Ship owners have their hulls cleaned afloat, between dockings. A diver with a hand brush covers too little plating in a shift, and many ports no longer let the scrapings drift away. Diving contractors need a hull cleaning brush cart: a self-propelled hydraulic machine that one diver rides and steers along the submerged hull. It must hold itself on the plating in any position, scrub off soft and hard fouling, and pass the debris to a pump at the surface.

The diver sets how hard it scrubs while under water. Brushing and travel must both lose their drive when the diver lets go. There is no electric supply. The cart works in seawater, is launched by crane in a two-leg sling, and must not scar the hull's paint.

The maker is a small marine engineering workshop that builds each cart by hand. The volume pays for no casting or injection moulds.

| Item | Target or limit |
|---|---|
| Yearly volume | 12 |
| Strip cleaned in one pass | at least 1.0 m |
| Holding force on the hull | 6.9 kN |
| Travel speed, ahead and astern | at least 60 m/min |
| Turning radius at the steered end | at most 3.2 m |
| Hull radius, running along it | down to 5 m, convex |
| Weld seams and laps to ride over | 10 mm |
| Length x width x height | at most 2.1 x 1.55 x 0.9 m |
| Mass in air, without hoses | at most 300 kg |
| Lift in seawater, with hoses | 0 to 10 kg upward |
| Depth; current | 50 m; 2 knots |
| Diver's push on the steering | 200 N a hand |
| Oil supply | 105 L/min at 130 bar; 3/4 NPT in, 1 NPT return, no drain line |
| Debris hose | 4 in (101.6 mm) bore |

## Design

**Staying on the plating**

The holding force shapes everything else. Thrusters are the obvious way. With 0.5 m² of jets, 6.9 kN takes at least T^1.5/√(2ρA) = 18 kW. The supply gives 105 L/min x 130 bar = 22.8 kW, so too little is left to scrub with. A spinning brush disc already throws water outward and lowers the pressure under itself. Three 460 mm discs have 0.5 m² between them, and 6.9 kN over that is only 14 kPa. If the water turns fully with a disc at 300 rpm, the pull is π/4·ρω²R⁴ = 2.2 kN. So each brush has to run slightly faster than that, and the real figure needs a tank test. I design the structure for 2.3 kN a brush.

One big disc would clean a metre too, but on a 5 m radius the hull falls 25 mm from its centre to its rim. Two discs side by side leave a bare stripe. I put two in front at x = ±365 and one 345 mm behind on the centreline. The outer tufts reach 219 mm from each axis, so the strip is 2 x (365 + 219) = 1,168 mm, and the rear brush overlaps each front one by 73 mm. The front pair turn opposite ways and cancel each other's torque.

Wheels at the corners, 600 mm out, would sit 36 mm low on that hull and press the middle brush into it. I use two close pairs on the centreline, with treads 98 mm off it, where the hull falls 1 mm. The front pair stands ahead of the front brushes, in the gap between them. The wheelbase is 1,400 mm.

**Letting each brush follow the hull**

At x = 365 the hull slopes 4.2° and falls 13 mm. Each brush therefore hangs in a gimbal that tilts 8° both ways, on a sprung arm hinged 250 mm away. The gimbal lies only 50 mm above the disc, so tilting hardly moves the brush sideways.

A spring alone can't resist 2.3 kN and still set the bristle pressure. The arm's tail, 85 mm past the hinge, comes up against an M16 screw with a handwheel above the canopy. One turn moves the brush 2 x 250/85 = 5.9 mm. With the brush set high, the spring gives 540 N, the screw's ball-jointed pad takes 7.4 kN of its rated 10, and the hinge takes 10.2 kN.

The brush motor must not carry the suction, so a separate housing holds the spindle in two 6205 bearings. The lower one seats on a bolted cap. The motor's splined shaft brings torque only.

**Carrying the pull into the deck**

The chassis is an 8 mm deck with 12 x 80 mm beams standing on it, laser-cut in 5052-H32 aluminium and welded. Tabs and laps place the parts, so twelve carts a year need few jigs. Each front arm brings 2.3 kN x 0.25 m = 575 N m of twist. The cross rib alone would see about 165 MPa in shear. A folded 4 mm angle closes each wing to a box, and T/(2At) drops to 33 MPa.

Most parts that rub, or that the diver knocks, are stainless steel 316: axles, pins, forks, handlebar and the bent-tube bumper. An acetal pad parts the rear fork from the deck, and zinc anodes protect the rest. Floats are routed from closed-cell foam. The canopy is 3.2 mm ASA, vacuum-formed, which needs only a simple tool. A 3 mm aluminium shroud with 8 mm rubber skirts encloses the brushes. The skirts stop 15 to 18 mm off the hull to pass a 10 mm seam. Fabric boots close the deck round the tilting motors, so the debris hose draws from under the skirt and through one make-up port in the rear wall.

**Pull and steering**

Three orbital motors share 21 L/min: 80 cm³ at each front wheel, to climb the seams, and 50 cm³ at the rear axle. That is 100 rpm before leakage; I count on 89, or 70 m/min on 250 mm wheels. I allow 128 N m from each front motor, against 166 before losses, and 80 from the rear one, against 103. Together they pull 336/0.125 = 2,690 N. A 2.5 mm orifice in both lines of each motor keeps a spinning wheel from taking the others' pressure; 2.2 mm would cost the front ones some 22 bar at full speed, against 13.

A single front motor would make both steered wheels skid in a turn, so each has its own, on the two faces of one 20 mm fork leg. The rear pair shares an axle. In the tightest turn its paths differ by 196/2,425 = 8%, and I accept that scrub to save a motor.

The suction acts nearer the front, which carries 4.9 kN. On a seam one wheel may take all of it: 4.9 kN x 98 mm = 480 N m across the fork leg, or 95 MPa beside its window. The same load and the drive's pull together put about 130 MPa in the 40 mm steering stem. The stem turns in two 32008 taper bearings.

Steering is direct. I expect about 30 N m, or some 47 N a hand on grips 322 mm out. A 200 N push with both hands makes 129 N m, which a lock pin at 70 mm radius meets with 1.8 kN.

**Sharing the oil**

In series, three brush motors would get 43 bar each and make 14 N m. In parallel each 20 cm³ gear motor has the full 130 bar: 41 N m before losses, 36 as I rate it. Travel takes 21 of the 105 L/min. A 28 L/min regulator on each brush, enough for 1,400 rpm, keeps a free one from racing. With no drain line, the brush motors drain into their return and have shaft seals for 150 bar.

A milled manifold on the rear deck holds the regulators, a 145 bar relief valve and the stop. The stop valve's spring holds it open, which drops the inlet pressure; a 50 bar sequence valve then shuts off every motor. The diver squeezes a lever at one grip to run. A rotary valve under a knob on the steering axis gives ahead, stop and astern.

Ten of the twelve DN10 hoses run under the canopy in open combs, with free loops at the gimbals and a bow at the steering. The other two drop from the speed valve to the front motors. All are bent to 70 mm or more, where 65 is allowed.

**Building and servicing**

The chassis is welded first; then its bearing seats and adjuster seats are machined in line. The brush heads go in from below as assembled units, then bumper, shroud, nose guard, both drives and the manifold. Hoses are fitted and tested before the canopy slides in under the handlebar. The brush discs go on last. Each comes off with four nuts, as it wears soonest.

**Check against the brief**

- Volume, 12: met, with no casting or injection moulds.
- Strip: met, 1,168 mm against 1,000.
- Holding force: to be tested.
- Speed: met on flow, 70 m/min ahead and astern, against 60.
- Turning radius: met. 1,400/sin 30° = 2.8 m, and 2.9 m at the outer wheel, within 3.2.
- 5 m hull: met for the brushes, which drop 19 mm at the lowest setting, where the hull falls 13. The skirt's gap grows to about 58 mm at its widest point, so capture there is to be tested.
- 10 mm seams: met square on for clearance, and by the sum for the climb at a sharp edge. There the front wheels need 4.9 kN x 49 mm = 240 N m. Three 50 cm³ motors would give about 234, and a 2-knot current on 0.7 m² of drag area pulls back with 0.38 kN, which takes 0.38 kN x 115 mm = 44 N m of that. With 80 cm³ at the front wheels it is 234 + 160 x 30/50 - 44 = 286 N m, which leaves 0.4 kN for the drag of diver and hoses. The climb also asks a friction of about 0.37 at the edge, so it is to be tested. 11 mm of lift remains at the highest brush setting and 35 at the middle one. A lap under the wheels of one side alone tips the cart 2.9° and presses the far skirt about 10 mm into the hull; to be tested.
- Size: met, 1,861 x 1,383 x 815 mm over the open lever, within 2,100 x 1,550 x 900.
- Mass: I estimate 230 to 255 kg; to be weighed.
- Lift in water: about +6 kg by estimate; to be trimmed in seawater.
- Depth: met by rating for the shaft seals, at 10 bar against the sea's 5. The floats need a foam rated for at least 50 m; to be tested.
- Current: to be tested. With 0.7 m² of drag area, full speed against 2 knots costs ½ρAv² = 1.7 kN of the 2.69 kN pull, before the diver's own drag, so the cart may slow. Full pull also asks a friction of 0.32 at the rear wheels, and 2.05/4.9 = 0.42 at the front ones.
- Push on the steering: to be tested at the lock. The slot's edge sees only 14 MPa, but each 25 x 2 mm handlebar post takes 129/0.174 = 740 N over 328 mm. That is about 160 MPa if the ring keeps the post's top square, and 315 if it doesn't, over the 205 or so at which 316 yields, so they must become 30 x 3 mm tube, at 155. The lock pin's 12 mm spigot must also bear 1.8 kN at 18 mm, about 190 MPa, and should grow to 14 mm, at 120.
- Supply and debris connections: met, 3/4 NPT in, 1 NPT return, no drain line, 101.6 mm hose seat.
- Loss of drive on letting go: met by the circuit: the inlet falls under 30 bar, and the sequence valve opens at 50. The brushes run down freely, and the hold on the hull goes with them. How the cart is held then stays open; the buyer must be asked about a tether.
- Scrubbing pressure set under water: there is a handwheel for each brush. I estimate 13 N m to turn one under full suction; to be tested.
- Soft and hard fouling: not shown for nylon bristles; to be tested on both.
- Paint: rubber treads and nylon bristles; to be tested on a coated panel.

Weak spots remain. The front brushes pull 267 mm outside the wheels. If one loses its suction, the cart leans on the other's bristles with 2.3 x (1 - 98/267) = 1.5 kN. Above a friction of 0.14 that stalls its 36 N m and ends its pull too, so a roller must be added outside each front brush. I estimate up to 85 MPa at the chassis welds, and 5052 is soft there, with a yield of about 65. The welded plates must change to 5083, with about 125, before the first chassis gets a proof load. At full arm lift the gimbal can only just keep a brush level, with no pitch left that way. Oil runs at 9 m/s through the 8 mm bores of the brush lines, so their loss must be measured. The orbital motors' envelope needs checking against a supplier's sheet, above all the length of the 80 cm³ front ones: they are drawn 80 mm long, like the rear one, and can grow only 4 mm before their carrier screws meet the wheels. On its two M16 lifting eyes the cart hangs some 7° tail down until its flooded float wells drain. Each eye is rated 700 kg in a straight pull; the sling's slant and the splash must still be worked out for its post.

design.py (build123d, millimetres) builds the pieces and their assembly, and ends with product, the parts list, where each made piece names the folder of its shop programs. Its other words: bodies: what moves as one, the first standing still; joins: how the copies of a body hold; joints: a tree, each at 0 in the pose drawn; stops: copies that meet at the end of a range; couples: gears, screws, belts and cables; rolls: how it runs on the floor; springs: their two ends; cables: drawn only; order: each copy with the way it comes from, and how far; show: about six seconds of the product at work; along: threaded on before the wire is fixed; slings: cloth or cord fast to two bodies; yearly: how many are made in a year; spec: the ratings, loads, sizes and flows of such a product; drives: what moves each axis. Part 1 of 5:

FILE: design.py
"""Diver-ridden hydraulic hull-cleaning cart: three suction brushes under a capture shroud, four driven wheels.

The hull is z = 0, the handlebar end looks toward -y, and y = 0 is the line through the two front brushes."""
import math

from build123d import *


# ---------------------------------------------------------------- main axes
BRUSH_X, BRUSH_REAR_Y = 365, 345
STEER_Y, REAR_AXLE_Y = -288, 1112
WHEEL_D = 250
AXLE_Z = WHEEL_D / 2
STEER_LOCK = 30  # 2.8 m turning radius
TILT, ARM_UP, ARM_DOWN = 8, 8, 4.5  # with lift, pitch and roll all on their stops, the brushes still clear the shroud and each other
ARM_SLOT_DOWN = 7  # the arm's slot runs on past the adjuster's last setting, so the thrust pad takes the suction and the stop pins never do

# ---------------------------------------------------------------- threads and standard parts
PITCH = {5: 0.8, 6: 1, 8: 1.25, 10: 1.5, 12: 1.75, 16: 2}
CORE = {5: 4.2, 6: 5, 8: 6.8, 10: 8.5, 12: 10.2, 16: 14}
CLEAR = {5: 5.5, 6: 6.6, 8: 9, 10: 11, 12: 13.5, 16: 17.5}
FLATS = {6: 10, 8: 13, 10: 16, 12: 18}
G_18, G_38, G_HALF, G_34, G_1 = (9.728, 0.907, 8.8), (16.662, 1.337, 15.25), (20.955, 1.814, 19), (26.441, 1.814, 24.5), (33.249, 2.309, 30.75)  # G1/8 to G1: major, pitch, drill
CAVITY = (22, 1.5, 20.5)  # M22x1.5
NPT_34, NPT_1 = (26.67, 1.814), (33.4, 2.209)  # 3/4 NPT and 1 NPT: major, pitch
STUD_L = {G_18: 8, G_38: 12, G_HALF: 14, G_34: 16, G_1: 18, CAVITY: 14, NPT_34: 14, NPT_1: 17}  # the G threads to ISO 1179
PORT_THREAD, PORT_DEPTH = ({size: stud + leads * math.ceil(1.5 * size[1]) for size, stud in STUD_L.items()} for leads in (1, 2))  # the tap's lead past the stud, and the drill past the tap
OILWAY, HOSE_BORE = 12, 8
BEARING_BORE, BEARING_D, BEARING_W, BEARING_RELIEF = 25, 52, 15, 46  # 6205
JOURNAL, SLIDING_SEAT, END_FLOAT = BEARING_BORE + 0.01, BEARING_D + 0.02, 0.3  # k6 and H7
TRACK_D, SEAL_D, SEAL_W = 35, 47, 7  # DIN 3760 AS 35 x 47 x 7, on a hard-chromed sleeve
TRACK_BORE, TRACK_NOSE, TRACK_LEAD = BEARING_BORE - 0.02, 32, (0.75, 2)  # pressed on; its nose bears on the inner ring alone; the lead-in's rise and length
TAPER_BORE, TAPER_D, TAPER_W, TAPER_CUP, TAPER_RACE, TAPER_ANGLE = 40, 68, 19, 14.5, 56.4, 14  # 32008
STEM_TRACK_D, STEM_SEAL_D, STEM_SEAL_W = 50, 72, 8  # DIN 3760 AS 50 x 72 x 8
CAP_ORING, MOTOR_ORING, CARRIER_ORING, STEM_ORING, BLOCK_ORING, ORING_CORD = 60, 87, 58, 36, 24, 2
GROOVE_W, GROOVE_DEPTH = 2.8, 1.5  # squeezes the cord by a quarter
BUSH_BORE, BUSH_D, BUSH_L, BUSH_FLANGE, BUSH_LIP = 18, 20, 12, 26, 1
DOWEL_D, DOWEL_L, DOWEL_SEAT, SLOT_PLAY = 10, 24, 9.96, 1.2
RIVET_D, RIVET_HOLE = 4.8, 5
RELIEF = {10: (7.8, 2.5), 16: (13.2, 4)}  # diameter and width of the groove behind a male thread
SUNK_HOLE, SUNK_HEAD = 8.5, 18  # ISO 10642 M8
LEAD = 0.5  # lead-in chamfer

# ---------------------------------------------------------------- chassis
DECK_Z, DECK_T = 310, 8
DECK_TOP = DECK_Z + DECK_T
NOTCH_X, NOSE_Y, NOSE_X = 153, -379, 275
SHOULDER, SHOULDER_R = (661, -154), 210
WAIST = (517, 708)
HIP, TAIL = (457, 1020), (270, 1227)
NOSE_EDGE_Y, TONGUE_R = -338, 58
MOTOR_HOLE = 212
SCALLOP_R, SCALLOP_AT, SCALLOP_ANGLE = 40, 75, 55  # in deck and boot ring: room for the corners of a tilted motor
GUIDE_D, GUIDE_MOUTH = 20.25, 22  # the deck guides each adjuster, so that a push on the handwheel doesn't bend its thread
VENT, VENT_D = (-343, 739), 70
OUTLET_Y, OUTLET_D, OUTLET_WALL, OUTLET_TOP = 545, 105, 5, 570
HOSE_SEAT, HOSE_SEAT_L, BEAD_W, BEAD_RAMP = 101.6, 45, 3, 4  # a 4 inch suction hose is clamped behind the bead
HOSE_D, HOSE_BEND_R, CABLE_D, CABLE_BEND_R = 17, 70, 5, 45  # the hose is DN10 to SAE 100R17: 210 bar, least bend radius 65
HOSE_SLOT, PORT_X, HOSE_DROP = (76, 40), 22, 104
RIB_T, BEAM_T, WELD_LEG = 8, 12, 6  # the spines and the cross rib are the beams
SPINE_X, SPINE_H, SPINE_KNEE_Y, SPINE_END_Y, SPINE_BEND_R = 117, 80, -24, 1200, 25
SPINE_NOSE_H, SPINE_TAIL_H, SPINE_TAPER, SPINE_TAIL_Y = 60, 30, (110, 210), 1132
CROSS_Y, CROSS_X, LAP, LAP_PLAY = 219, 470, 20, 0.4
CROSS_FRONT, CROSS_BACK = CROSS_Y - BEAM_T / 2, CROSS_Y + BEAM_T / 2
BOX_X, BOX_W, BOX_H, BOX_T, BOX_BEND_R = 435, 25, SPINE_H - WELD_LEG, 4, 5  # an angle closes each wing of the cross rib to a box, which takes a front arm's moment to the spine
BOX_L = BOX_X - SPINE_X - BEAM_T / 2
BOX_DRAIN = (BOX_L / 2 - 30, 20)  # from its middle, and over the deck
SHORT_RIB_H = 65
LANE_X, LANE_Z = (104, 136), (416, 441, 466)  # hose lanes over each spine
COMB_T, COMB_HOLE, COMB_MOUTH, COMB_FINGER, COMB_BACK, COMB_WEB = 8, 19, 15, 10, 45, 6
COMB_Y, COMB_SCREWS = CROSS_FRONT - COMB_T, [(145, 342), (145, 380)]  # x and z
HEAD_D, HEAD_SPIGOT, HEAD_BORE, HEAD_Z, HEAD_L = 88, 82, 60, 302, 80  # its shoulder stands on the deck
HEAD_SEAT, HEAD_SEAT_DEPTH = TAPER_D - 0.02, 30  # N7, bored after welding
POST_D, POST_SPIGOT, POST_SINK, POST_THREAD = 20, 10, 6, 18
FRONT_POSTS, REAR_POSTS = [(235, -265), (520, 150)], [(235, 300), (430, 600)]
EYE_AT, EYE_POST_D, EYE_THREAD = (168, 300), 40, 32  # two eyes abreast of the centre of mass, for a two-leg sling
SHORT_RIBS = (-12, 173, REAR_AXLE_Y)  # over both ends of the rear brush's lugs, and over the rear fork
ANODE_AT, ANODE_SIZE, ANODE_PITCH = (270, 900), (60, 150, 23), 90
ANODE_SINK, ANODE_PAD = 11, 30  # each anode's screws draw it onto bare pads
BUTTON_D, BUTTON_H, BUTTON_GRIP = 32, 15, 6  # the small anodes of the heads and forks, which their plastic bushes insulate from the deck
TRIM_AT, TRIM_SIZE, TRIM_PITCH, TRIM_LAYERS = (194, 1128), (124, 170, 10), 110, 3

# ---------------------------------------------------------------- bumper and nose guard
TUBE_D, TUBE_WALL, TUBE_BEND_R = 25, 2, 32
BUMPER_Z = DECK_Z - TUBE_D / 2
BUMPER = [(390, -278), (720, -278, 250), (520, 1030, TUBE_BEND_R), (279, 1252, TUBE_BEND_R), (279, 1336, TUBE_BEND_R)]
BUMPER_END_BOLT, TAIL_BOLT = (410, BUMPER[0][1]), (208, BUMPER[-1][1])
PLUG_D, PLUG_L, PLUG_HEAD, END_CAP_T, DRAIN_D = 20.6, 32, 3, 3, 6  # the tubes flood and drain
TAB_L, TAB_W, TAB_T, TAB_BOLT = 76, 30, 6, 17
TAB_GAP = math.sqrt((TUBE_D / 2) ** 2 - (TUBE_D / 2 - TAB_T) ** 2)  # the tab's edge lies on the tube's flank
TAB_STATIONS = [(1, 392), (1, 848), (1, 1238), (2, 236)]  # leg of the bumper, and distance along it
GUARD_Y, UPPER_R, LOWER_R, LOWER_Z = -260, 178, 240, 80
UPPER_SWEEP, LOWER_SWEEP, STRUT_ANGLE, STRUT_D = 72, 66, 29, 20
BRACE_ANGLE, BRACE_SETBACK, BRACE_TOP, BRACE_COPE = 37, 7, (196, -285), TUBE_D + 0.4  # from beside each strut's foot back up to the nose plate
NOSE_PLATE_X, NOSE_PLATE_W, NOSE_PLATE_T, NOSE_BOLTS_X = 208, 40, 8, (100, 138)
NOSE_LOBE_R, BRACE_PAD = 88, 20
NOSE_WING, WING_BOLT = (100, -412), (192, -362)  # the bolt is reached from below, beside the brace
UPPER_Z = DECK_Z - NOSE_PLATE_T - TUBE_D / 2
STRUT_L = math.hypot(LOWER_R - UPPER_R, UPPER_Z - LOWER_Z)
STRUT_COPE = TUBE_D + 0.2
COPE_EAR = 5  # a coped end stops this far short of the other tube's axis

# ---------------------------------------------------------------- shroud
LOBE_R, RECESS_R, REVERSE_FLAT = 272, 155, 10  # over the skirt
SHROUD_CORNER, SHROUD_END = (617, 156), (317, 606)
SKIRT_T, SKIRT_Z, SKIRT_TOP, SEAM_ANGLE, SEAM_GAP = 8, 18, 140, -41, 1
WALL_T, WALL_Z, WALL_BEND_R = 3, 105, 6
ROOF_Z = DECK_Z - WALL_T
RIVET_Z, RIVET_PITCH, LOBE_RIVET_STEP, RECESS_RIVET_STEP = 124, 55, 11.7, 20
SIDE_RIVETS, SIDE_STRIP_L, SIDE_STRIP_W = 9, 510, 30
REAR_WALL_Z, SLOPE_Z, SLOPE_ANGLE = 72, 215, 50
INTAKE = (100, 82)  # the slot under the outlet
MAKE_UP_PORT, MAKE_UP_D = (-242, 152), 90
FLAP_TOP, FLAP_ANGLE, FLAP_DROP, FLAP_X, FLAP_TIP_X, FLAP_BEND_R = 102, 28, 52, 320, 348, 16
FLAP_RIVETS = [RIVET_PITCH * k for k in range(-5, 6)]
FLAP_RIVET_Z, FLAP_STRIP_X = (REAR_WALL_Z + FLAP_TOP) / 2, 295
ROOF_SCREWS = [(205, -150), (365, -220), (510, -160), (575, 40), (495, 250), (190, 200), (350, 440)]

# ---------------------------------------------------------------- floats and canopy
RIM_T, RIM_W, RIM_PROUD, RIM_NOTCH = 8, 30, 2, 24
RIM_SCREWS = [(230, -364), (602, 110), (559, 370), (512, 655)]
RIM_TOP = DECK_TOP + RIM_T
CANOPY_Z, CANOPY_TOP, CANOPY_T, CANOPY_NOTCH_Y = RIM_TOP + 0.5, 504, 3.2, -110
CANOPY_DRAFT, CANOPY_EDGE_R, CANOPY_CORNER_R = 1.5, 8, 20  # draft and radii of the forming tool
SLEEVE_D, SLEEVE_WALL = 14, 2.5  # screws through foam or plastic tighten on steel
COLLAR_D, COLLAR_T, COLLAR_L = 26, 2, CANOPY_T + 0.2
CANOPY_HOLE = SLEEVE_D + 3  # lets the canopy grow and shrink on its posts
CANOPY_GATE_X, CANOPY_MOUTH_X, CANOPY_GATE = 150, 115, 36  # hose openings aft and in the notch
POST_H = CANOPY_TOP - CANOPY_T - DECK_TOP
FOAM_H, FOAM_INSET, FOAM_X, FOAM_GAP = POST_H, 32, 150, 12
FRONT_INSET, FOAM_REBATE, FOAM_WELL = 15, 16, (128, -120, 150)  # the front floats reach over the rim strip, either way up; their well's side, front and back from the motor
FOAM_TONGUE = (235, 30)  # x and y of a front float's corner in that well, inside the hoses' loops; it carries the front drive
FOAM_HOLE, FOAM_END_Y, FOAM_RIB_GAP = POST_D + 0.8, 656, WELD_LEG + 2
ADJUSTER_HOLE = 30  # in float and canopy, which the adjuster passes freely
LOBE_FOAM_R, LOBE_FOAM_H, LOBE_FOAM_BACK, LOBE_SCREWS = 257, 97, 200, [(190, 20), (365, -160), (535, -20)]
LOBE_WELL_R = 128
FLOAT_Z, FLOAT_CHAMFER = 128, 36
FLOAT_OUTLINE = [(490, 630), (438, 990), (272, 1183), (238, 1183), (238, 972)]
FLOAT_H = DECK_Z - FLOAT_Z
FLOAT_SCREWS = [(-440, 703), (440, 703), (0, 755), (-266, 1122), (266, 1122)]
FLOAT_SINK_D, FLOAT_SINK, FLOAT_HOLE = 34, 32, SLEEVE_D + 0.5
FLOAT_VENTS = [(222, 817), (333, 939), (272, 1050)]
FLOAT_VENT_D = 8  # as fine as a drill of this length can be
FLOAT_PIN, FLOAT_PIN_D, FLOAT_PIN_DEPTH = (445, 661), 6, 20
FLOOD_WELLS, FLOOD_DEPTH = [(20, 400, 805, 950), (40, 185, 695, 835), (260, 330, 975, 1075)], 95  # x from, x to, y from, y to; they trim the tail
AIR_HOLES, AIR_HOLE_D = [(350, 830), (295, 1025)], 12  # in the deck over the wells
FLOAT_RELIEF, FLOAT_RELIEF_DEPTH = (422, 930), 40
WATERWAY, WATERWAY_MOUTH, WATERWAY_DEPTH = (-392, -205, 785), (-315, -205, 690), 95  # x from, x to, y to
ROUTER_R = 12

# ---------------------------------------------------------------- brush head, heights over the hull
DISC_D, DISC_Z, DISC_T = 460, 70, 20
DISC_BORE, DISC_RECESS = 90.5, 146
TUFT_RINGS, TUFTS_A_RING, TUFT_D, TUFT_ROOT = (124, 142, 160, 178, 196, 214), 30, 10, 12
HUB_D, HUB_T, HUB_SPIGOT, HUB_NECK, HUB_RECESS = 145, 12, 90, 48, 55
HUB_Z, HUB_FLOOR_Z, HUB_TOP = 64, 82, 115
DRIVE_FLATS, DRIVE_PLAY = 21, 0.05  # the hexagon that drives the hub of a brush or a wheel
DRIVE_R = DRIVE_FLATS / math.sqrt(3) - 0.2  # over its blunt corners
STUD_CIRCLE, CLAMP_Z, CLAMP_T, CLAMP_SINK_D, CLAMP_SINK, CLAMP_PIN_D = 120, 68, 10, 22, 5, 10
STUD_ANGLES = (24, -3, 11)
DOME_D, DOME_H, DOME_RIM = 50, 15, 5
CAP_Z, CAP_T, CAP_D, CAP_SPIGOT, CAP_CIRCLE = 116, 12, 94, 2, 78
LIP_H, LIP_T, LIP_GAP = 11, 4, 0.5  # the cap's lip runs round the hub's neck and keeps grit from the seal
HOUSING_Z, HOUSING_TOP, HOUSING_D, HOUSING_FLAT = CAP_Z + CAP_T, 256, 100, 48
HOUSING_FLAT_Z, FLANGE_D, FLANGE_T = 216, 130, 24
SERVICE_Z, SERVICE_THREAD, GREASE_WAY = 190, 12, 3  # grease nipple on one flat, anode on the other
SAE_PILOT, SAE_PILOT_H, SAE_RECESS, SAE_BOLTS = 82.55, 6.4, 7, 106.4  # SAE A two-bolt motor face
LOWER_BEARING_Z, UPPER_BEARING_Z = HOUSING_Z + CAP_SPIGOT, 205
SPINDLE_Z, SPINDLE_TOP, SPINDLE_COLLAR, SOCKET_D, SOCKET_DEPTH = HUB_FLOOR_Z + 1, 242, 31, 16, 26
MOTOR_SHAFT_L = 38  # SAE J744 19-4, from the motor's face; the socket's splines go 2 deeper
SPLINE_TEETH, SPLINE_D, SPLINE_TIP, SPLINE_ROOT, SPLINE_PLAY = 11, 19.05, 1.6, 3.2, 0.1
SPINDLE_THREAD, SOCKET_DRILLED, ROLL_THREAD, MOTOR_THREAD, CAP_THREAD = 17, 32, 15, 16, 15  # depths
GEAR_MOTOR, GEAR_MOTOR_FLANGE, MOTOR_PORT_X = (84, 92, 160), 12, 26
MOTOR_TOP = HOUSING_TOP + GEAR_MOTOR[2]
BANJO_D, BANJO_H, BANJO_L, BANJO_SWING = 32, 26, 58, 35
BOOT_T, BOOT_CUFF, BOOT_FOLDS = 2, 18, [(90, 252), (80, 270), (100, 272), (88, 290), (MOTOR_HOLE / 2, 292)]  # r and z; the boot shuts the deck round each motor
BOOT_RING_D, BOOT_RING_BORE, BOOT_CIRCLE, BOOT_ANGLES, BAND_W = 250, 218, 234, (32, 68), 12  # its screws miss the ribs and the arm
BOOT_Z = DECK_Z - BOOT_T

# ---------------------------------------------------------------- gimbal and suspension
PIVOT_Z, HINGE_Z, ARM_L, ARM_TAIL = 140, 170, 250, 85  # the gimbal lies low, so that a tilted brush hardly swings sideways
ARM_RISE, TAIL_Y = HINGE_Z - PIVOT_Z, ARM_L + ARM_TAIL
PIVOT_PLAY, ARM_PLAY = 0.2, 0.6  # a side: between milled pieces, and in the welded arm
ARM_T, RING_H, RING_X, RING_CORNER_R = 12, 32, 70, 9
RING_IN_X = (HOUSING_D / 2 + RING_H / 2 * math.sin(math.radians(TILT))) / math.cos(math.radians(TILT))  # the housing stops on the ring's edges
RING_IN_Y = HOUSING_FLAT + PIVOT_PLAY + BUSH_LIP
ARM_X = RING_X + ARM_PLAY + BUSH_LIP
PIN_SHANK, PIN_THREAD, PIN_HEAD, PIN_FLATS, PIN_FIT = ARM_T + BUSH_LIP + 2 * ARM_PLAY, 12.5, 6, 22, 0.1
HINGE_SHANK, HINGE_THREAD = 2 * (RING_X + PIN_SHANK), 16
PITCH_STOP_R, ARM_STOP_R = 36, 62
ARM_NOSE_R, ARM_H = 24, 62
PAD_T, SPRING_PAD_Z, SPRING_PAD_W, STOP_PAD_W = 15, 142, 32, 80
LUG_BACK, LUG_FRONT, LUG_BELOW, LUG_WINDOW = 22, 78, 22, (130, 50)
LUG_TAB_AT, LUG_TAB_L, LUG_TAB_H = 45, 40, 6  # a tab in a slot of the deck places each lug for welding
SPRING_Y, SPRING_D, SPRING_WIRE, SPRING_FREE, SPRING_COILS = 150, 44, 5.5, 174, 11  # 12.8 N/mm: it lays the brush on the hull with 170 N, against 110 N that the head weighs in water
SEAT_T, SEAT_SPIGOT, SEAT_H = 6, 32, 16
SPRING_Z = SPRING_PAD_Z + PAD_T + SEAT_T
SPRING_L = DECK_Z - SEAT_T - SPRING_Z
FOOT_D, FOOT_H, FOOT_FLATS, FOOT_STUD, FOOT_THREAD = 32, 20, 19, 12, 14
ADJUSTER_Z, ADJUSTER_TOP, ADJUSTER_D, ADJUST = HINGE_Z + FOOT_H, 540, 20, 8  # its foot stops the arm's tail: that sets how far the bristles are pressed, and passes the rest of the suction to the wheels
NUT_D, NUT_L, NUT_FLANGE, NUT_FLANGE_T, NUT_SCREWS = 24, 32, 56, 6, 43
NUT_Z = ADJUSTER_Z + ADJUST
BRIDGE_Z = NUT_Z + NUT_FLANGE_T
HANDWHEEL_D, HANDWHEEL_T, SQUARE, SQUARE_R, KNOB_THREAD = 160, 10, 13, 1.5, 14
ADJUSTER_SHOULDER, ADJUSTER_SQUARE = NUT_L + 2 * ADJUST, ADJUSTER_TOP - HANDWHEEL_T - ADJUSTER_Z

# ---------------------------------------------------------------- wheel drives, sizes along the axle from the centreline
WHEEL_IN, WHEEL_OUT, WHEEL_EDGE = 62, 134, 6
TREAD_T, TREAD_W, TREAD_WAVE, TREAD_SCREWS, TREAD_STRETCH = 6, 40, 9, 4, 0.5
RIM_R = WHEEL_D / 2 - TREAD_T + TREAD_STRETCH
DISH_R, DISH_DEPTH, WELL_R, WEB_IN = 100, 8, 64, 110
WEB_OUT = WHEEL_OUT - DISH_DEPTH
SIPES, SIPE_R, SIPE_L, SIPE_W, SIPE_DEPTH, SIPE_SKEW = 48, 105, 16, 3, 2, 30
TIES, TIE_CIRCLE, TIE_SINK_D, TIE_SINK = 4, 152, 16, 7
WHEEL_HUB_D, WHEEL_HUB_T, WHEEL_HUB_BARREL, WHEEL_BOLTS, WHEEL_BOLT_CIRCLE = 84, 18, 40, 5, 64
WHEEL_SINK_D, WHEEL_SINK = 17, 6  # for the heads of the wheel's bolts
ORBITAL_D, ORBITAL_X, ORBITAL_PILOT, ORBITAL_ROTOR, ORBITAL_BOLT_ANGLE = 120, 40, 8, 62, 22.5  # one motor for each front wheel, so that neither skids in steering, and one for the rear axle
ORBITAL_PORT_R, ORBITAL_PORT_Y, ORBITAL_PORT_Z, ORBITAL_PAD, ORBITAL_PAD_SCREW, ORBITAL_THREAD = 72, 18, -18, (72, 44), 13, 15  # its port face
REAR_PORT_ANGLE = 40  # from upright toward the nose
CHEEK_T, CHEEK_R, CHEEK_HOLE, CROWN_Z, CROWN_T, CROWN_X, CROWN_BOLTS = 6, 62, 64, 290, 10, 62, (56, 90)
LEG_T, LEG_R, LEG_WINDOW, LEG_WINDOW_Z, LEG_ANODE = 20, 56, (48, 36), 214, (248, 28)  # the front fork is one leg between its two motors; an anode's z and y
FRONT_MOTOR_X = LEG_T / 2 + ORBITAL_X
CARRIER_D, CARRIER_T, CARRIER_BOSS, CARRIER_SPIGOT, CARRIER_CIRCLE, CARRIER_END = 104, 8, 64, 62, 84, WEB_IN - 2
CARRIER_REACH, CARRIER_GROOVE, CARRIER_FIT = ORBITAL_PILOT - 1, 5, 0.05  # from the motor's end into its pilot
CENTRE_X, CENTRE_GROOVE, INNER_BEARING_X = LEG_T / 2 + ORBITAL_PILOT - 0.1, LEG_T / 2 + CARRIER_GROOVE - GROOVE_W, 1.5  # the tube through the leg
FORK_ANODE_Z = 271
AXLE_D, AXLE_SHOULDER, AXLE_END, AXLE_THREAD = 30, 83, WEB_OUT + WHEEL_HUB_T - 1, 19
TREAD_PILOT, TREAD_PILOT_DEPTH, TREAD_HOLE, TREAD_SUNK = 3.8, 24, 5.2, 1.5
TREAD_SINK = 10 + 2 * TREAD_SUNK
AXLE_WASHER_D, AXLE_WASHER_T = 32, 4
AXLE_KEY_W, AXLE_KEY_H, AXLE_KEY_L, AXLE_KEY_SINK, AXLE_KEY_RISE = 8, 7, 50, 4, 3.3  # DIN 6885
BLOCK_W, BLOCK_T, BLOCK_TOP, BLOCK_WAY, BLOCK_STAGGER = 104, 42, 48, 8, 11  # the port block on both front motors; gallery B lies so much further ahead than A
BLOCK_PORT_X = FRONT_MOTOR_X + ORBITAL_PORT_Z
ORIFICE = 2.5  # in both lines of each wheel motor: a wheel that spins can't take the others' pressure

# ---------------------------------------------------------------- steering and speed valve
STEM_D, STEM_PRESS, STEM_NECK, STEM_FLATS, STEM_THREAD = TAPER_BORE - 0.03, TAPER_BORE + 0.03, 30, 24, 24
STEM_FLANGE, STEM_FLANGE_T, STEM_CIRCLE, STEM_PILOT, STEM_PILOT_L = 96, 12, 74, 20, 6
STEM_WASHER_D, STEM_WASHER_T, SPACER_D, STEM_TRACK_L = 40, 5, 46, 13
CUP_Z = HEAD_Z + HEAD_SEAT_DEPTH, HEAD_Z + HEAD_L - HEAD_SEAT_DEPTH  # the backs of the two outer rings
STEM_FOOT, YOKE_Z = CUP_Z[0] - TAPER_W - STEM_TRACK_L, CUP_Z[1] + TAPER_W + STEM_TRACK_L
FORK_TOP = STEM_FOOT - STEM_FLANGE_T
LEG_TOP = FORK_TOP - CROWN_T
STEER_STOP_R, LOCK_PIN_D, LOCK_PIN_L, LOCK_SPIGOT, LOCK_SPIGOT_L = 70, 16, 24, 12, 8  # the pin stands clear of the deck
YOKE_T, YOKE_W = 10, 70
STEM_TOP, STEM_GROOVE = YOKE_Z + YOKE_T - 1, YOKE_Z - 8
BAR_X, BAR_Z, STEERING_RING_R = 87, 722, 172
GRIP_TUBE_D, GRIP_TUBE_L, GRIP_RISE, GRIP_START, GRIP_L, GRIP_D, GRIP_BORE = 30, 200, 12, 82, 142, 35, 29.2
VALVE_GUARD_Z, VALVE_GUARD_LEG = 528, 47
SHELF_Z, SHELF_T, SHELF_R = 440, 6, 50
VALVE_Z, VALVE_D, VALVE_H, VALVE_FLAT, VALVE_SIDE_FLAT, VALVE_CIRCLE = SHELF_Z + SHELF_T, 112, 84, 42, 52, 72
VALVE_PORT_Z, VALVE_LOWER_Z, VALVE_THREAD, VALVE_WAY = 58, 24, 12, 11
ROTARY_D, ROTARY_FLANGE, ROTARY_BODY, ROTARY_H, ROTARY_CIRCLE, ROTARY_STEM, VALVE_THROW = 78, 10, 48, 32, 64, 14, 60  # the valve under the knob
KNOB_D, KNOB_H, KNOB_WALL, KNOB_ROOF, KNOB_GAP, KNOB_SQUARE, SQUARE_PLAY = 120, 54, 6, 16, 1, 10, 0.1
HANDLE_D, HANDLE_L, HANDLE_BALL, HANDLE_STUD, HANDLE_THREAD = 10, 63, 25, 11, 14  # on the knob's aft side
LEVER_X, LEVER_LEAN, LEVER_PIVOT, LEVER_HORN, LEVER_SOCKET, LEVER_L, LEVER_RISE, LEVER_THROW = 64, 42, 34, 28, 28, 130, 15, 20  # under the left palm
BARREL_THREAD, BARREL_IN, BARREL_OUT, BARREL_HEAD = 15, 10, 9, 10  # the cable's adjuster goes 5 in or out
ADAPTER_HEX, REGULATOR_L, NUT_GAP, SWIVEL_H, FERRULE_D, FERRULE_L = 8, 62, 2, 19, 24, 30
END_L, RED_ELBOW_L, ADAPTER_H = 55, 105, 26
RED_ELBOW_H = HOSE_DROP - VALVE_FLAT - ADAPTER_HEX - NUT_GAP

# ---------------------------------------------------------------- manifold
MANIFOLD, MANIFOLD_Y = (204, 120, 122), 876
GALLERY_D, RISER_D = 19, 14
INLET_GALLERY, FEED_GALLERY, RETURN_GALLERY = GALLERIES = (0, 22), (-33, 56), (33, 94)  # y and z in the block
GALLERY_L, COUPLING_DEPTH, MANIFOLD_THREAD = 186, 28, 15
COUPLINGS = ((G_34, GALLERY_D), (G_1, RISER_D))  # pressure and return: thread, and the oilway under it
PORT_COLUMNS, CARTRIDGE_X, PRESSURE_AT, MANIFOLD_BOLTS = (-72, -24, 24, 72), 56, (-48, -4), (180, 76)
CARTRIDGE_NOSE, CARTRIDGE_L, CARTRIDGE_HEAD, CARTRIDGE_CAP, STOP_CAP, SPOOL_D, SPOOL_L = 19, 46, 24, 26, 36, 8, 48
CAVITY_DEPTH, CAVITY_REAMED = 34, 50
CAVITY_CONES = ((23.8, CAVITY[0], 0, 3.4), (CAVITY[2], CARTRIDGE_NOSE, CAVITY_DEPTH, 2))  # diameters, depth and length: the 15 degree O-ring seat of ISO 6149, and the lead-in for the nose's seal

LOW = (Align.CENTER, Align.CENTER, Align.MIN)
HIGH = (Align.CENTER, Align.CENTER, Align.MAX)


# ================================================================ helpers
def at(x, y, z, way=(0, 0, 1), across=None):
    """A place whose own z looks along way."""
    return Plane(origin=(x, y, z), x_dir=across, z_dir=way).location


def polar(r, angle):
    return Vector(r * math.cos(math.radians(angle)), r * math.sin(math.radians(angle)))


def heading(a, b):
    return math.degrees(math.atan2(b[1] - a[1], b[0] - a[0]))


def both_sides(points):
    return [(side * x, y) for side in (-1, 1) for x, y in points]


def symmetric(points):
    """The whole outline of its right half."""
    return [*points, *[(-p[0], *p[1:]) for p in reversed(points)]]


def half_section(*points):
    """The face through points (r, z) that a round piece is revolved from."""
    return Face(Wire.make_polygon([(r, 0, z) for r, z in points]))


def outline(points):
    """The face through corners (x, y) or (x, y, radius)."""
    face = Face(Wire.make_polygon([p[:2] for p in points]))
    for x, y, r in (p for p in points if len(p) == 3):
        face = face.fillet_2d(r, [face.vertices().sort_by_distance((x, y, 0))[0]])
    return face if face.normal_at().Z > 0 else -face


def inset(face, by):
    inner = Face(face.outer_wire().offset_2d(-by, kind=Kind.INTERSECTION))
    return inner if inner.normal_at().Z > 0 else -inner


def run(start, angle, steps):
    """The edges of a path in plan. A step is a length, or (radius, turn), left turns positive."""
    point, edges = Vector(*start), []
    for step in steps:
        if isinstance(step, tuple):
            r, turn = step
            side = math.copysign(90, turn)
            centre = point + polar(r, angle + side)
            edges.append(Edge.make_three_point_arc(point, centre + polar(r, angle - side + turn / 2), centre + polar(r, angle - side + turn)))
            point, angle = centre + polar(r, angle - side + turn), angle + turn
        else:
            edges.append(Edge.make_line(point, point + polar(step, angle)))
            point += polar(step, angle)
    return edges


def shifted(path, by):
    """The path that runs beside the given one, on its left."""
    start, angle, steps = path
    return tuple(Vector(*start) + polar(by, angle + 90))[:2], angle, [(s[0] - math.copysign(1, s[1]) * by, s[1]) if isinstance(s, tuple) else s for s in steps]


def band(path, thickness):
    """The section of a formed sheet that lies on the left of a path."""
    right, left = run(*path), run(*shifted(path, thickness))
    face = Face(Wire([*right, Edge.make_line(right[-1] @ 1, left[-1] @ 1), *left, Edge.make_line(left[0] @ 0, right[0] @ 0)]))
    return face if face.normal_at().Z > 0 else -face


def rounded_path(points):
    """The path through corners (x, y, bend radius)."""
    steps, used = [], 0
    for a, b, c in zip(points, points[1:], points[2:]):
        turn = (heading(b, c) - heading(a, b) + 180) % 360 - 180
        reach = b[2] * math.tan(math.radians(abs(turn) / 2))
        steps += [math.dist(a[:2], b[:2]) - used - reach, (b[2], turn)]
        used = reach
    return points[0][:2], heading(*points[:2]), [*steps, math.dist(points[-2][:2], points[-1][:2]) - used]


def tube_along(path):
    """Section and centre line of a bent 25 mm tube."""
    edges = run(*path)
    mouth = Plane(origin=edges[0] @ 0, z_dir=edges[0] % 0)
    return Face(Wire.make_circle(TUBE_D / 2, mouth), [Wire.make_circle(TUBE_D / 2 - TUBE_WALL, mouth)]), Wire(edges)


def drill(d, depth):
    """A hole that goes down from each of the current locations."""
    Cylinder(d / 2, depth, align=HIGH, mode=Mode.SUBTRACT)


def tap(d, depth):
    """A blind tapped hole, drilled two pitches deeper."""
    drill(d, depth)
    drill(CORE[d], depth + 2 * PITCH[d])


def port(size, depth=None):
    drill(size[0], PORT_THREAD[size])
    drill(size[2], depth or PORT_DEPTH[size])


def threaded_end(d, tip, shoulder):
    """Points (r, z) of a male thread, from the middle of its tip to the foot of its shoulder."""
    (neck, width), way = RELIEF[d], math.copysign(1, shoulder - tip)
    bevel = 0.65 * PITCH[d]
    return [(0, tip), (d / 2 - bevel, tip), (d / 2, tip + way * bevel), (d / 2, shoulder - way * width), (neck / 2, shoulder - way * width), (neck / 2, shoulder)]


def hexagon(flats, height, z=0):
    return Solid.extrude(Face(Wire.make_polygon([polar(flats / math.sqrt(3), a) + Vector(0, 0, z) for a in range(0, 360, 60)])), (0, 0, height))


def drive_flats(low, high):
    """Mills the driving hexagon on a shaft's end."""
    with BuildSketch(Plane.XY.offset(low)) as waste:
        Circle(BEARING_BORE)
        RegularPolygon(DRIVE_FLATS / 2, 6, major_radius=False, mode=Mode.SUBTRACT)
    extrude(waste.sketch, high - low, mode=Mode.SUBTRACT)


def spline(play=0):
    """The corners of the motor's splined shaft, or with play of its socket."""
    tip, root = (SPLINE_D + play) / 2, SOCKET_D / 2 - SPLINE_PLAY + play
    tooth = [(root, -SPLINE_ROOT - play), (tip, -SPLINE_TIP - play), (tip, SPLINE_TIP + play), (root, SPLINE_ROOT + play)]
    return [polar(r, k * 360 / SPLINE_TEETH + math.degrees(width / 2 / r)) for k in range(SPLINE_TEETH) for r, width in tooth]


def keyseat(length, width, depth):
    """A round-ended key or its seat: long in z, standing out along +x from x = 0."""
    with BuildSketch(Plane.YZ) as seat:
        SlotOverall(length, width, rotation=90)
    return Solid.extrude(seat.sketch.face(), (depth, 0, 0))


def stop_slot(pin, r, start, end):
    """The curved slot in which a stop pin turns from start to end, about the origin."""
    slack = math.degrees(SLOT_PLAY / 2 / r)
    with BuildSketch() as slot:
        SlotArc(Edge.make_three_point_arc(polar(r, start + slack), polar(r, (start + end) / 2), polar(r, end - slack)), pin + SLOT_PLAY)
    return slot.sketch


def groove_walls(bore):
    """The two diameters of the face groove for an O-ring of this bore."""
    return bore + ORING_CORD - GROOVE_W, bore + ORING_CORD + GROOVE_W


def oring_groove(bore, z):
    inner, outer = (d / 2 for d in groove_walls(bore))
    return half_section((inner, z), (outer, z), (outer, z - GROOVE_DEPTH), (inner, z - GROOVE_DEPTH))


def shaft_groove(r, z):
    """Points (r, z) of the groove for an O-ring that seals in a bore, from z upward."""
    return [(r, z), (r - GROOVE_DEPTH, z), (r - GROOVE_DEPTH, z + GROOVE_W), (r, z + GROOVE_W)]


# ================================================================ worked-out places
BRUSHES = [(-BRUSH_X, 0), (BRUSH_X, 0), (0, BRUSH_REAR_Y)]
ARM_WAYS = (1, 1, -1)  # the front arms are hinged behind their brushes, the rear one ahead
ADJUSTERS, SPRINGS = ([(x, y + way * reach) for (x, y), way in zip(BRUSHES, ARM_WAYS)] for reach in (TAIL_Y, SPRING_Y))
LUG_TABS = [(x + side * (RING_X - ARM_T / 2), y + way * (ARM_L + LUG_TAB_AT)) for (x, y), way in zip(BRUSHES, ARM_WAYS) for side in (-1, 1)]
BOOT_SCREWS = [polar(BOOT_CIRCLE / 2, half + side * angle) for half in (0, 180) for side in (-1, 1) for angle in BOOT_ANGLES]
SCALLOPS = [polar(SCALLOP_AT, half + side * SCALLOP_ANGLE) for half in (0, 180) for side in (-1, 1)]
NOSE_BOLTS = both_sides([(x, NOSE_EDGE_Y + NOSE_PLATE_W / 2) for x in NOSE_BOLTS_X] + [WING_BOLT])
ANODE_SCREWS = both_sides([(ANODE_AT[0], ANODE_AT[1] + k * ANODE_PITCH / 2) for k in (-1, 1)])
TRIM_SCREWS = both_sides([(TRIM_AT[0], TRIM_AT[1] + k * TRIM_PITCH / 2) for k in (-1, 1)])
WINDOW_X = HINGE_SHANK / 2 + HINGE_THREAD + 4  # in the shroud's roof, for an arm with its hinge pin
BUMPER_PATH = rounded_path(symmetric(BUMPER))
TUFTS = [polar(r, (k + ring % 2 / 2) * 360 / TUFTS_A_RING) for ring, r in enumerate(TUFT_RINGS) for k in range(TUFTS_A_RING)]


def tab_places():
    """On the bumper's centre line, with y toward the deck."""
    places = []
    for leg, distance in TAB_STATIONS:
        angle = heading(BUMPER[leg], BUMPER[leg + 1])
        p = Vector(*BUMPER[leg][:2]) + polar(distance, angle)
        places += [Location((p.X, p.Y, 0), (0, 0, angle)), Location((-p.X, p.Y, 0), (0, 0, -angle))]
    return places


SPINE_SPLAY = 90 - heading((0, STEER_Y), (SPINE_X, SPINE_KNEE_Y))
SPINE_PATH = shifted(rounded_path([tuple(Vector(0, STEER_Y) + polar(HEAD_D / 2, 90 - SPINE_SPLAY))[:2], (SPINE_X, SPINE_KNEE_Y, SPINE_BEND_R + BEAM_T / 2), (SPINE_X, SPINE_END_Y)]), -BEAM_T / 2)
BOX_PATH = ((BOX_W, 0), 90, [BOX_H - BOX_T - BOX_BEND_R, (BOX_T + BOX_BEND_R, 90)])  # y and z, from the foot of the cross rib
BOX_LEG = BOX_W - BOX_T - BOX_BEND_R

# The skirt's outside, from the middle of the wheel recess round the right lobe to the rear.
RECESS_Y = -math.sqrt((LOBE_R + RECESS_R) ** 2 + REVERSE_FLAT ** 2 - BRUSH_X ** 2)
RECESS_TURN = math.degrees(math.atan2(BRUSH_X, -RECESS_Y) - math.atan2(REVERSE_FLAT, LOBE_R + RECESS_R))
CORNER_FLAT = math.sqrt(math.dist((BRUSH_X, 0), SHROUD_CORNER) ** 2 - LOBE_R ** 2)
LOBE_END = heading((BRUSH_X, 0), SHROUD_CORNER) - math.degrees(math.atan2(CORNER_FLAT, LOBE_R))
SIDE_ANGLE, SIDE_L = heading(SHROUD_CORNER, SHROUD_END), math.dist(SHROUD_CORNER, SHROUD_END)
CORNER_TURN, CORNER_R = SIDE_ANGLE - 90 - LOBE_END, SKIRT_T + WALL_T + WALL_BEND_R
CORNER_REACH = CORNER_R * math.tan(math.radians(CORNER_TURN / 2))
WALL_PATH = shifted(((0, RECESS_Y + RECESS_R), 0, [(RECESS_R, -RECESS_TURN), REVERSE_FLAT, (LOBE_R, RECESS_TURN + 90 + LOBE_END),
                                                   CORNER_FLAT - CORNER_REACH, (CORNER_R, CORNER_TURN), SIDE_L - CORNER_REACH]), SKIRT_T)
SEAM = Vector(BRUSH_X, 0) + polar(LOBE_R, SEAM_ANGLE)
FRONT_LOBE = (LOBE_R, RECESS_TURN + 90 + SEAM_ANGLE)
FRONT_SKIRT_PATH = ((-SEAM.X, SEAM.Y), -90 - SEAM_ANGLE, [FRONT_LOBE, REVERSE_FLAT, (RECESS_R, -2 * RECESS_TURN), REVERSE_FLAT, FRONT_LOBE])
CORNER_START = SEAM_ANGLE + math.degrees(SEAM_GAP / LOBE_R)
CORNER_SKIRT_PATH = (tuple(Vector(BRUSH_X, 0) + polar(LOBE_R, CORNER_START))[:2], CORNER_START + 90, [(LOBE_R, LOBE_END - CORNER_START), CORNER_FLAT - CORNER_REACH + 1])
SIDE_SKIRT_L = SIDE_L - CORNER_REACH + 1


def skirt_rivets():
    """Place and outward direction of each rivet of the right half, on the skirt's outside."""
    recess = [(Vector(0, RECESS_Y) + polar(RECESS_R, a), a + 180) for a in (90 - (k + 0.5) * RECESS_RIVET_STEP for k in range(3))]
    lobe = [(Vector(BRUSH_X, 0) + polar(LOBE_R, a), a) for a in (-2 - k * LOBE_RIVET_STEP for k in range(13))]
    corner = [(Vector(*SHROUD_CORNER) - polar((k + 0.7) * RIVET_PITCH, LOBE_END + 90), LOBE_END) for k in range(2)]
    side = [(Vector(*SHROUD_END) - polar(SIDE_SKIRT_L / 2 + k * RIVET_PITCH, SIDE_ANGLE), SIDE_ANGLE - 90) for k in range(-(SIDE_RIVETS // 2), SIDE_RIVETS // 2 + 1)]
    return recess + lobe + corner + side


def rivet_places(sides=(1,), which=slice(None)):
    return [at(side * p.X, p.Y, RIVET_Z, (side * polar(1, a).X, polar(1, a).Y, 0)) for side in sides for p, a in skirt_rivets()[which]]


def shroud_inside(y):
    """Half the width between the straight side walls."""
    angle = math.radians(SIDE_ANGLE)
    return SHROUD_END[0] + (y - SHROUD_END[1]) / math.tan(angle) - (SKIRT_T + WALL_T) / math.sin(angle)


REAR_WALL_Y = SHROUD_END[1]
SLOPE_START = Vector(REAR_WALL_Y - WALL_T - WALL_BEND_R, SLOPE_Z) + polar(WALL_T + WALL_BEND_R, SLOPE_ANGLE)  # y and z, outside
SLOPE_L = (ROOF_Z - SLOPE_START.Y) / math.cos(math.radians(SLOPE_ANGLE))
SLOPE = Plane(origin=(0, SLOPE_START.X, SLOPE_START.Y), x_dir=(1, 0, 0), z_dir=(0, -polar(1, SLOPE_ANGLE).X, -polar(1, SLOPE_ANGLE).Y))
OUTLET_UP_SLOPE = (SLOPE_START.X - OUTLET_Y) / math.sin(math.radians(SLOPE_ANGLE))
SLOPE_HALF = shroud_inside(REAR_WALL_Y), shroud_inside(SLOPE_START.X - SLOPE_L * math.sin(math.radians(SLOPE_ANGLE)))  # at its foot and its top
REAR_WALL_PATH = ((REAR_WALL_Y, REAR_WALL_Z), 90, [SLOPE_Z - REAR_WALL_Z, (WALL_T + WALL_BEND_R, SLOPE_ANGLE)])
FLAP_PATH = ((REAR_WALL_Y, FLAP_TOP), -90, [FLAP_TOP - REAR_WALL_Z, (SKIRT_T + FLAP_BEND_R, FLAP_ANGLE)])
OUTLET_Z = SLOPE_START.Y + OUTLET_UP_SLOPE * math.cos(math.radians(SLOPE_ANGLE))
FLAP_BEND = Vector(REAR_WALL_Y + SKIRT_T + FLAP_BEND_R, REAR_WALL_Z)
FLAP_START = FLAP_BEND - polar(SKIRT_T + FLAP_BEND_R, FLAP_ANGLE)
FLAP_LEG = Plane(origin=(0, FLAP_START.X, FLAP_START.Y), x_dir=(1, 0, 0), z_dir=(0, *tuple(polar(1, FLAP_ANGLE))[:2]))


def canopy_plan(corner=CANOPY_CORNER_R):
    return outline(symmetric([(NOTCH_X, CANOPY_NOTCH_Y, 30), (NOTCH_X, NOSE_Y, corner), (NOSE_X, NOSE_Y, corner), (*SHOULDER, SHOULDER_R), (*WAIST, corner)]))


def side_plan(by):
    """The canopy's right side, drawn in by so much and with no notch."""
    return inset(outline([(0, NOSE_Y), (NOSE_X, NOSE_Y), (*SHOULDER, SHOULDER_R), WAIST, (0, WAIST[1])]), by)

# ================================================================ chassis
def make_deck():
    with BuildPart() as deck:
        with BuildSketch():
            add(outline(symmetric([(NOTCH_X, NOSE_EDGE_Y, 6), (NOTCH_X, NOSE_Y, 6), (NOSE_X, NOSE_Y), (*SHOULDER, SHOULDER_R), WAIST, (*HIP, 50), (*TAIL, 30)])))
            with Locations((0, STEER_Y)):
                Circle(TONGUE_R)
                Circle(HEAD_SPIGOT / 2 + 0.15, mode=Mode.SUBTRACT)
            with Locations(*[place * Pos(0, TAB_GAP + 45) for place in tab_places()]):
                RectangleRounded(TAB_L, 90, 4)  # ears for the bumper
            with Locations(*BRUSHES):
                Circle(MOTOR_HOLE / 2, mode=Mode.SUBTRACT)
                with Locations(*SCALLOPS):
                    Circle(SCALLOP_R, mode=Mode.SUBTRACT)
            with Locations(*LUG_TABS):
                Rectangle(ARM_T + LAP_PLAY, LUG_TAB_L + LAP_PLAY, mode=Mode.SUBTRACT)
            with Locations((0, OUTLET_Y)):
                Circle(OUTLET_D / 2 + 1.2, mode=Mode.SUBTRACT)
            with Locations(VENT):
                Circle(VENT_D / 2, mode=Mode.SUBTRACT)
            with Locations(*both_sides(AIR_HOLES)):
                Circle(AIR_HOLE_D / 2, mode=Mode.SUBTRACT)
            with Locations((ORBITAL_PORT_Z, REAR_AXLE_Y - HOSE_DROP)):
                SlotOverall(*HOSE_SLOT, rotation=90, mode=Mode.SUBTRACT)
        extrude(amount=DECK_T)
        with Locations((0, 0, DECK_T)):
            with Locations(*both_sides([*FRONT_POSTS, *REAR_POSTS, EYE_AT])):
                drill(POST_SPIGOT + 0.3, DECK_T)
            with Locations(*both_sides(ROOF_SCREWS + RIM_SCREWS), *[p + Vector(centre) for centre in BRUSHES for p in BOOT_SCREWS]):
                drill(6, DECK_T)
            with Locations(*FLOAT_SCREWS, *ANODE_SCREWS, *TRIM_SCREWS, *both_sides(LOBE_SCREWS), *SPRINGS):
                drill(8, DECK_T)
            with Locations(*both_sides([BUMPER_END_BOLT])):
                drill(CLEAR[6], DECK_T)
            with Locations(*NOSE_BOLTS, *[place * Pos(0, TAB_GAP + TAB_BOLT) for place in tab_places()]):
                drill(CLEAR[8], DECK_T)
            with Locations((0, REAR_AXLE_Y)), GridLocations(*CROWN_BOLTS, 2, 2):
                drill(CLEAR[10], DECK_T)
            with Locations(*ADJUSTERS):
                CounterSinkHole(GUIDE_D / 2, GUIDE_MOUTH / 2, counter_sink_angle=90)
        with Locations(at(0, MANIFOLD_Y, 0, (0, 0, -1), (1, 0, 0))), GridLocations(*MANIFOLD_BOLTS, 2, 2):
            CounterSinkHole(SUNK_HOLE / 2, SUNK_HEAD / 2, counter_sink_angle=90)
    return deck.part


def make_spine_right():
    nose_side = Plane(origin=SPINE_PATH[0], x_dir=polar(1, SPINE_PATH[1]), z_dir=polar(1, SPINE_PATH[1] - 90))
    with BuildPart() as spine:
        extrude(band(SPINE_PATH, BEAM_T), SPINE_H)
        extrude(nose_side * outline([(-1, SPINE_NOSE_H), (SPINE_TAPER[0], SPINE_NOSE_H), (SPINE_TAPER[1], SPINE_H), (-1, SPINE_H)]), 2 * BEAM_T, both=True, mode=Mode.SUBTRACT)
        with BuildSketch(Plane.YZ.offset(SPINE_X)):
            Polygon((SPINE_TAIL_Y, SPINE_H), (SPINE_END_Y, SPINE_TAIL_H), (SPINE_END_Y, SPINE_H), align=None)
            with Locations((CROSS_Y, SPINE_H)):
                Rectangle(BEAM_T + LAP_PLAY, 2 * LAP)  # lap for the cross rib
        extrude(amount=BEAM_T, both=True, mode=Mode.SUBTRACT)
    return spine.part


def make_spine_left():
    return mirror(make_spine_right(), Plane.YZ)


def make_cross_rib():
    with BuildPart() as rib:
        with BuildSketch():
            add(outline(symmetric([(BOX_X, SPINE_H), (CROSS_X, SPINE_TAIL_H), (CROSS_X, 0)])))
            with Locations((-SPINE_X, 0), (SPINE_X, 0)):
                Rectangle(BEAM_T + LAP_PLAY, 2 * (SPINE_H - LAP), mode=Mode.SUBTRACT)
        extrude(amount=BEAM_T)
        with Locations(*[(x, z - DECK_TOP, BEAM_T) for x, z in both_sides(COMB_SCREWS)]):
            drill(6, BEAM_T)
    return rib.part


def make_box_angle():
    """Welded to deck, cross rib and spine; its outer end stays open, and it floods and drains."""
    start, angle, steps = BOX_PATH
    with BuildPart() as piece:
        extrude(Plane.YZ * band((start, angle, [*steps, BOX_LEG]), BOX_T), BOX_L / 2, both=True)
        with Locations(*[at(x, BOX_W, z, (0, 1, 0)) for x, z in both_sides([BOX_DRAIN])]):
            drill(DRAIN_D, BOX_T)
    return piece.part


def make_hose_comb():
    """Hoses snap in from both sides, and slide in it as the brushes move. y is the height over the hull."""
    inner, outer, foot, back = LANE_X[0] - COMB_FINGER, LANE_X[1] + COMB_FINGER, SPINE_X + BEAM_T / 2 + WELD_LEG, SPINE_X + COMB_BACK
    low, high, sole = LANE_Z[0] - COMB_HOLE / 2 - COMB_WEB, LANE_Z[-1] + COMB_HOLE / 2 + COMB_WEB, COMB_SCREWS[0][1] - 14
    with BuildPart() as comb:
        with BuildSketch():
            add(outline([(inner, low), (foot, low, 4), (foot, sole, 4), (back, sole, 4), (back, low, 10), (outer, low + COMB_WEB), (outer, high, 4), (inner, high, 4)]))
            for x, align in zip(LANE_X, (Align.MAX, Align.MIN)):
                with Locations(*[(x, z) for z in LANE_Z]):
                    Circle(COMB_HOLE / 2, mode=Mode.SUBTRACT)
                    Rectangle(COMB_BACK, COMB_MOUTH, align=(align, Align.CENTER), mode=Mode.SUBTRACT)
        extrude(amount=COMB_T)
        with Locations(*[(x, z, COMB_T) for x, z in COMB_SCREWS]):
            drill(CLEAR[6], COMB_T)
    return comb.part


def make_short_rib(length=2 * SPINE_X - BEAM_T):
    with BuildPart() as rib:
        with BuildSketch():
            Rectangle(length, SHORT_RIB_H, align=(Align.CENTER, Align.MIN))
        extrude(amount=RIB_T)
    return rib.part


EYE_RIB_L = EYE_AT[0] - EYE_POST_D / 2 - SPINE_X - BEAM_T / 2


def make_eye_rib():
    """Ties an eye's post to the spine."""
    return make_short_rib(EYE_RIB_L)


def make_arm_lug():
    """Its origin is the hinge; x runs toward the adjuster."""
    top, ledge, end = DECK_Z - HINGE_Z, NUT_Z - HINGE_Z, ARM_TAIL + STOP_PAD_W / 2
    with BuildPart() as lug:
        with BuildSketch():
            add(outline([(-LUG_FRONT, -LUG_BELOW, 15), (LUG_BACK, -LUG_BELOW, 15), (LUG_BACK, ledge, 15), (end, ledge, 4), (end, top), (-LUG_FRONT, top)]))
            with Locations((LUG_TAB_AT, top)):
                Rectangle(LUG_TAB_L, 2 * LUG_TAB_H)
            with Locations(((end - LUG_FRONT) / 2, top - LUG_WINDOW[1])):
                SlotOverall(*LUG_WINDOW, mode=Mode.SUBTRACT)
        extrude(amount=ARM_T)
        with Locations((0, 0, ARM_T)):
            drill(BUSH_BORE, ARM_T)
        with Locations((-ARM_STOP_R, 0, ARM_T)):
            drill(10, ARM_T)
    return lug.part


def make_lug_bridge():
    """Between the tails of two lugs; the adjuster's nut bears on its underside."""
    with BuildPart() as bridge:
        Box(2 * (RING_X - ARM_T), STOP_PAD_W, PAD_T, align=LOW)
        with Locations((0, 0, PAD_T)):
            drill(NUT_D, PAD_T)
            with GridLocations(NUT_SCREWS, 0, 2, 1):
                drill(6, PAD_T)
    return bridge.part


def head_section(spare=0):
    """With so much to spare in its seats, for boring after welding."""
    r, spigot, shoulder, seal, seat, floor = HEAD_D / 2, HEAD_SPIGOT / 2, DECK_TOP - HEAD_Z, STEM_SEAL_D / 2, HEAD_SEAT / 2, STEM_SEAL_W + LEAD
    end = [(seal + LEAD, 0), (seal - spare, LEAD + spare), (seal - spare, floor), (seat + LEAD, floor), (seat - spare, floor + LEAD + spare),
           (seat - spare, HEAD_SEAT_DEPTH - spare), (HEAD_BORE / 2, HEAD_SEAT_DEPTH - spare)]
    return half_section(*end, *[(x, HEAD_L - z) for x, z in reversed(end)], (r - LEAD, HEAD_L), (r, HEAD_L - LEAD), (r, shoulder), (spigot, shoulder), (spigot, LEAD), (spigot - LEAD, 0))


HEAD_NIPPLE = at(0, -HEAD_D / 2, HEAD_L / 2, (0, -1, 0))


def make_head_tube():
    with BuildPart() as tube:
        revolve(head_section(), Axis.Z)
        with Locations(HEAD_NIPPLE):
            drill(6, HEAD_D / 2)
    return tube.part


def post(d, height):
    r = POST_SPIGOT / 2
    return half_section((0, -POST_SINK), (r - LEAD, -POST_SINK), (r, LEAD - POST_SINK), (r, 0), (d / 2, 0), (d / 2, height - LEAD), (d / 2 - LEAD, height), (0, height))


def make_canopy_post():
    with BuildPart() as piece:
        revolve(post(POST_D, POST_H), Axis.Z)
        with Locations((0, 0, POST_H)):
            tap(8, POST_THREAD)
    return piece.part


def make_eye_post():
    with BuildPart() as piece:
        revolve(post(EYE_POST_D, CANOPY_TOP + 2 - DECK_TOP), Axis.Z)
        with Locations((0, 0, CANOPY_TOP + 2 - DECK_TOP)):
            tap(16, EYE_THREAD)
    return piece.part


def make_trim_plate():
    width, length, thickness = TRIM_SIZE
    with BuildPart() as plate:
        with BuildSketch():
            RectangleRounded(width, length, 12)
        extrude(amount=thickness)
        with Locations((0, 0, thickness)), GridLocations(0, TRIM_PITCH, 1, 2):
            drill(CLEAR[10], thickness)
    return plate.part


# ================================================================ bumper and nose guard
def make_bumper():
    with BuildPart() as bumper:
        sweep(*tube_along(BUMPER_PATH))
        with Locations(*[(x, y, TUBE_D / 2) for x, y in both_sides([BUMPER_END_BOLT, TAIL_BOLT])]):
            drill(CLEAR[6], TUBE_D)
        with Locations((0, TAIL_BOLT[1])):
            drill(DRAIN_D, TUBE_D)
    return bumper.part


def make_bumper_plug():
    """Closes an end of the bumper, and keeps its bolt from crushing the tube."""
    r, head = PLUG_D / 2, TUBE_D / 2
    with BuildPart() as plug:
        revolve(half_section((0, -PLUG_L), (r - 1, -PLUG_L), (r, 1 - PLUG_L), (r, 0), (head, 0), (head, PLUG_HEAD - 1.5), (head - 1.5, PLUG_HEAD), (0, PLUG_HEAD)), Axis.Z)
        with Locations(at(r, 0, BUMPER[0][0] - BUMPER_END_BOLT[0], (1, 0, 0))):
            drill(CLEAR[6], PLUG_D)
    return plug.part


def make_hoop_cap():
    with BuildPart() as cap:
        Cylinder(TUBE_D / 2, END_CAP_T, align=LOW)
        Hole(DRAIN_D / 2)
    return cap.part


def make_bumper_tab():
    with BuildPart() as tab:
        extrude(outline([(-TAB_L / 2, 0), (TAB_L / 2, 0), (TAB_L / 2, TAB_W, 4), (-TAB_L / 2, TAB_W, 4)]), TAB_T)
        with Locations((0, TAB_BOLT, TAB_T)):
            drill(CLEAR[8], TAB_T)
    return tab.part


def hoop_path(r, sweep_angle):
    return tuple(polar(r, -90 - sweep_angle))[:2], -sweep_angle, [(r, 2 * sweep_angle)]


def make_upper_hoop():
    with BuildPart() as hoop:
        sweep(*tube_along(hoop_path(UPPER_R, UPPER_SWEEP)))
    return hoop.part


def make_lower_hoop():
    with BuildPart() as hoop:
        sweep(*tube_along(hoop_path(LOWER_R, LOWER_SWEEP)))
    return hoop.part


def straight_tube(d, start, end, wall=TUBE_WALL):
    """A length of tube along x."""
    mouth = Plane.YZ.offset(start)
    return Solid.extrude(Face(Wire.make_circle(d / 2, mouth), [Wire.make_circle(d / 2 - wall, mouth)]), (end - start, 0, 0))


def make_nose_strut():
    with BuildPart() as strut:
        with BuildSketch(Plane.YZ.offset(COPE_EAR)):
            Circle(STRUT_D / 2)
        extrude(amount=STRUT_L - 2 * COPE_EAR)
        with Locations((0, 0), (STRUT_L, 0)):
            Cylinder(STRUT_COPE / 2, 2 * TUBE_D, mode=Mode.SUBTRACT)
    return strut.part
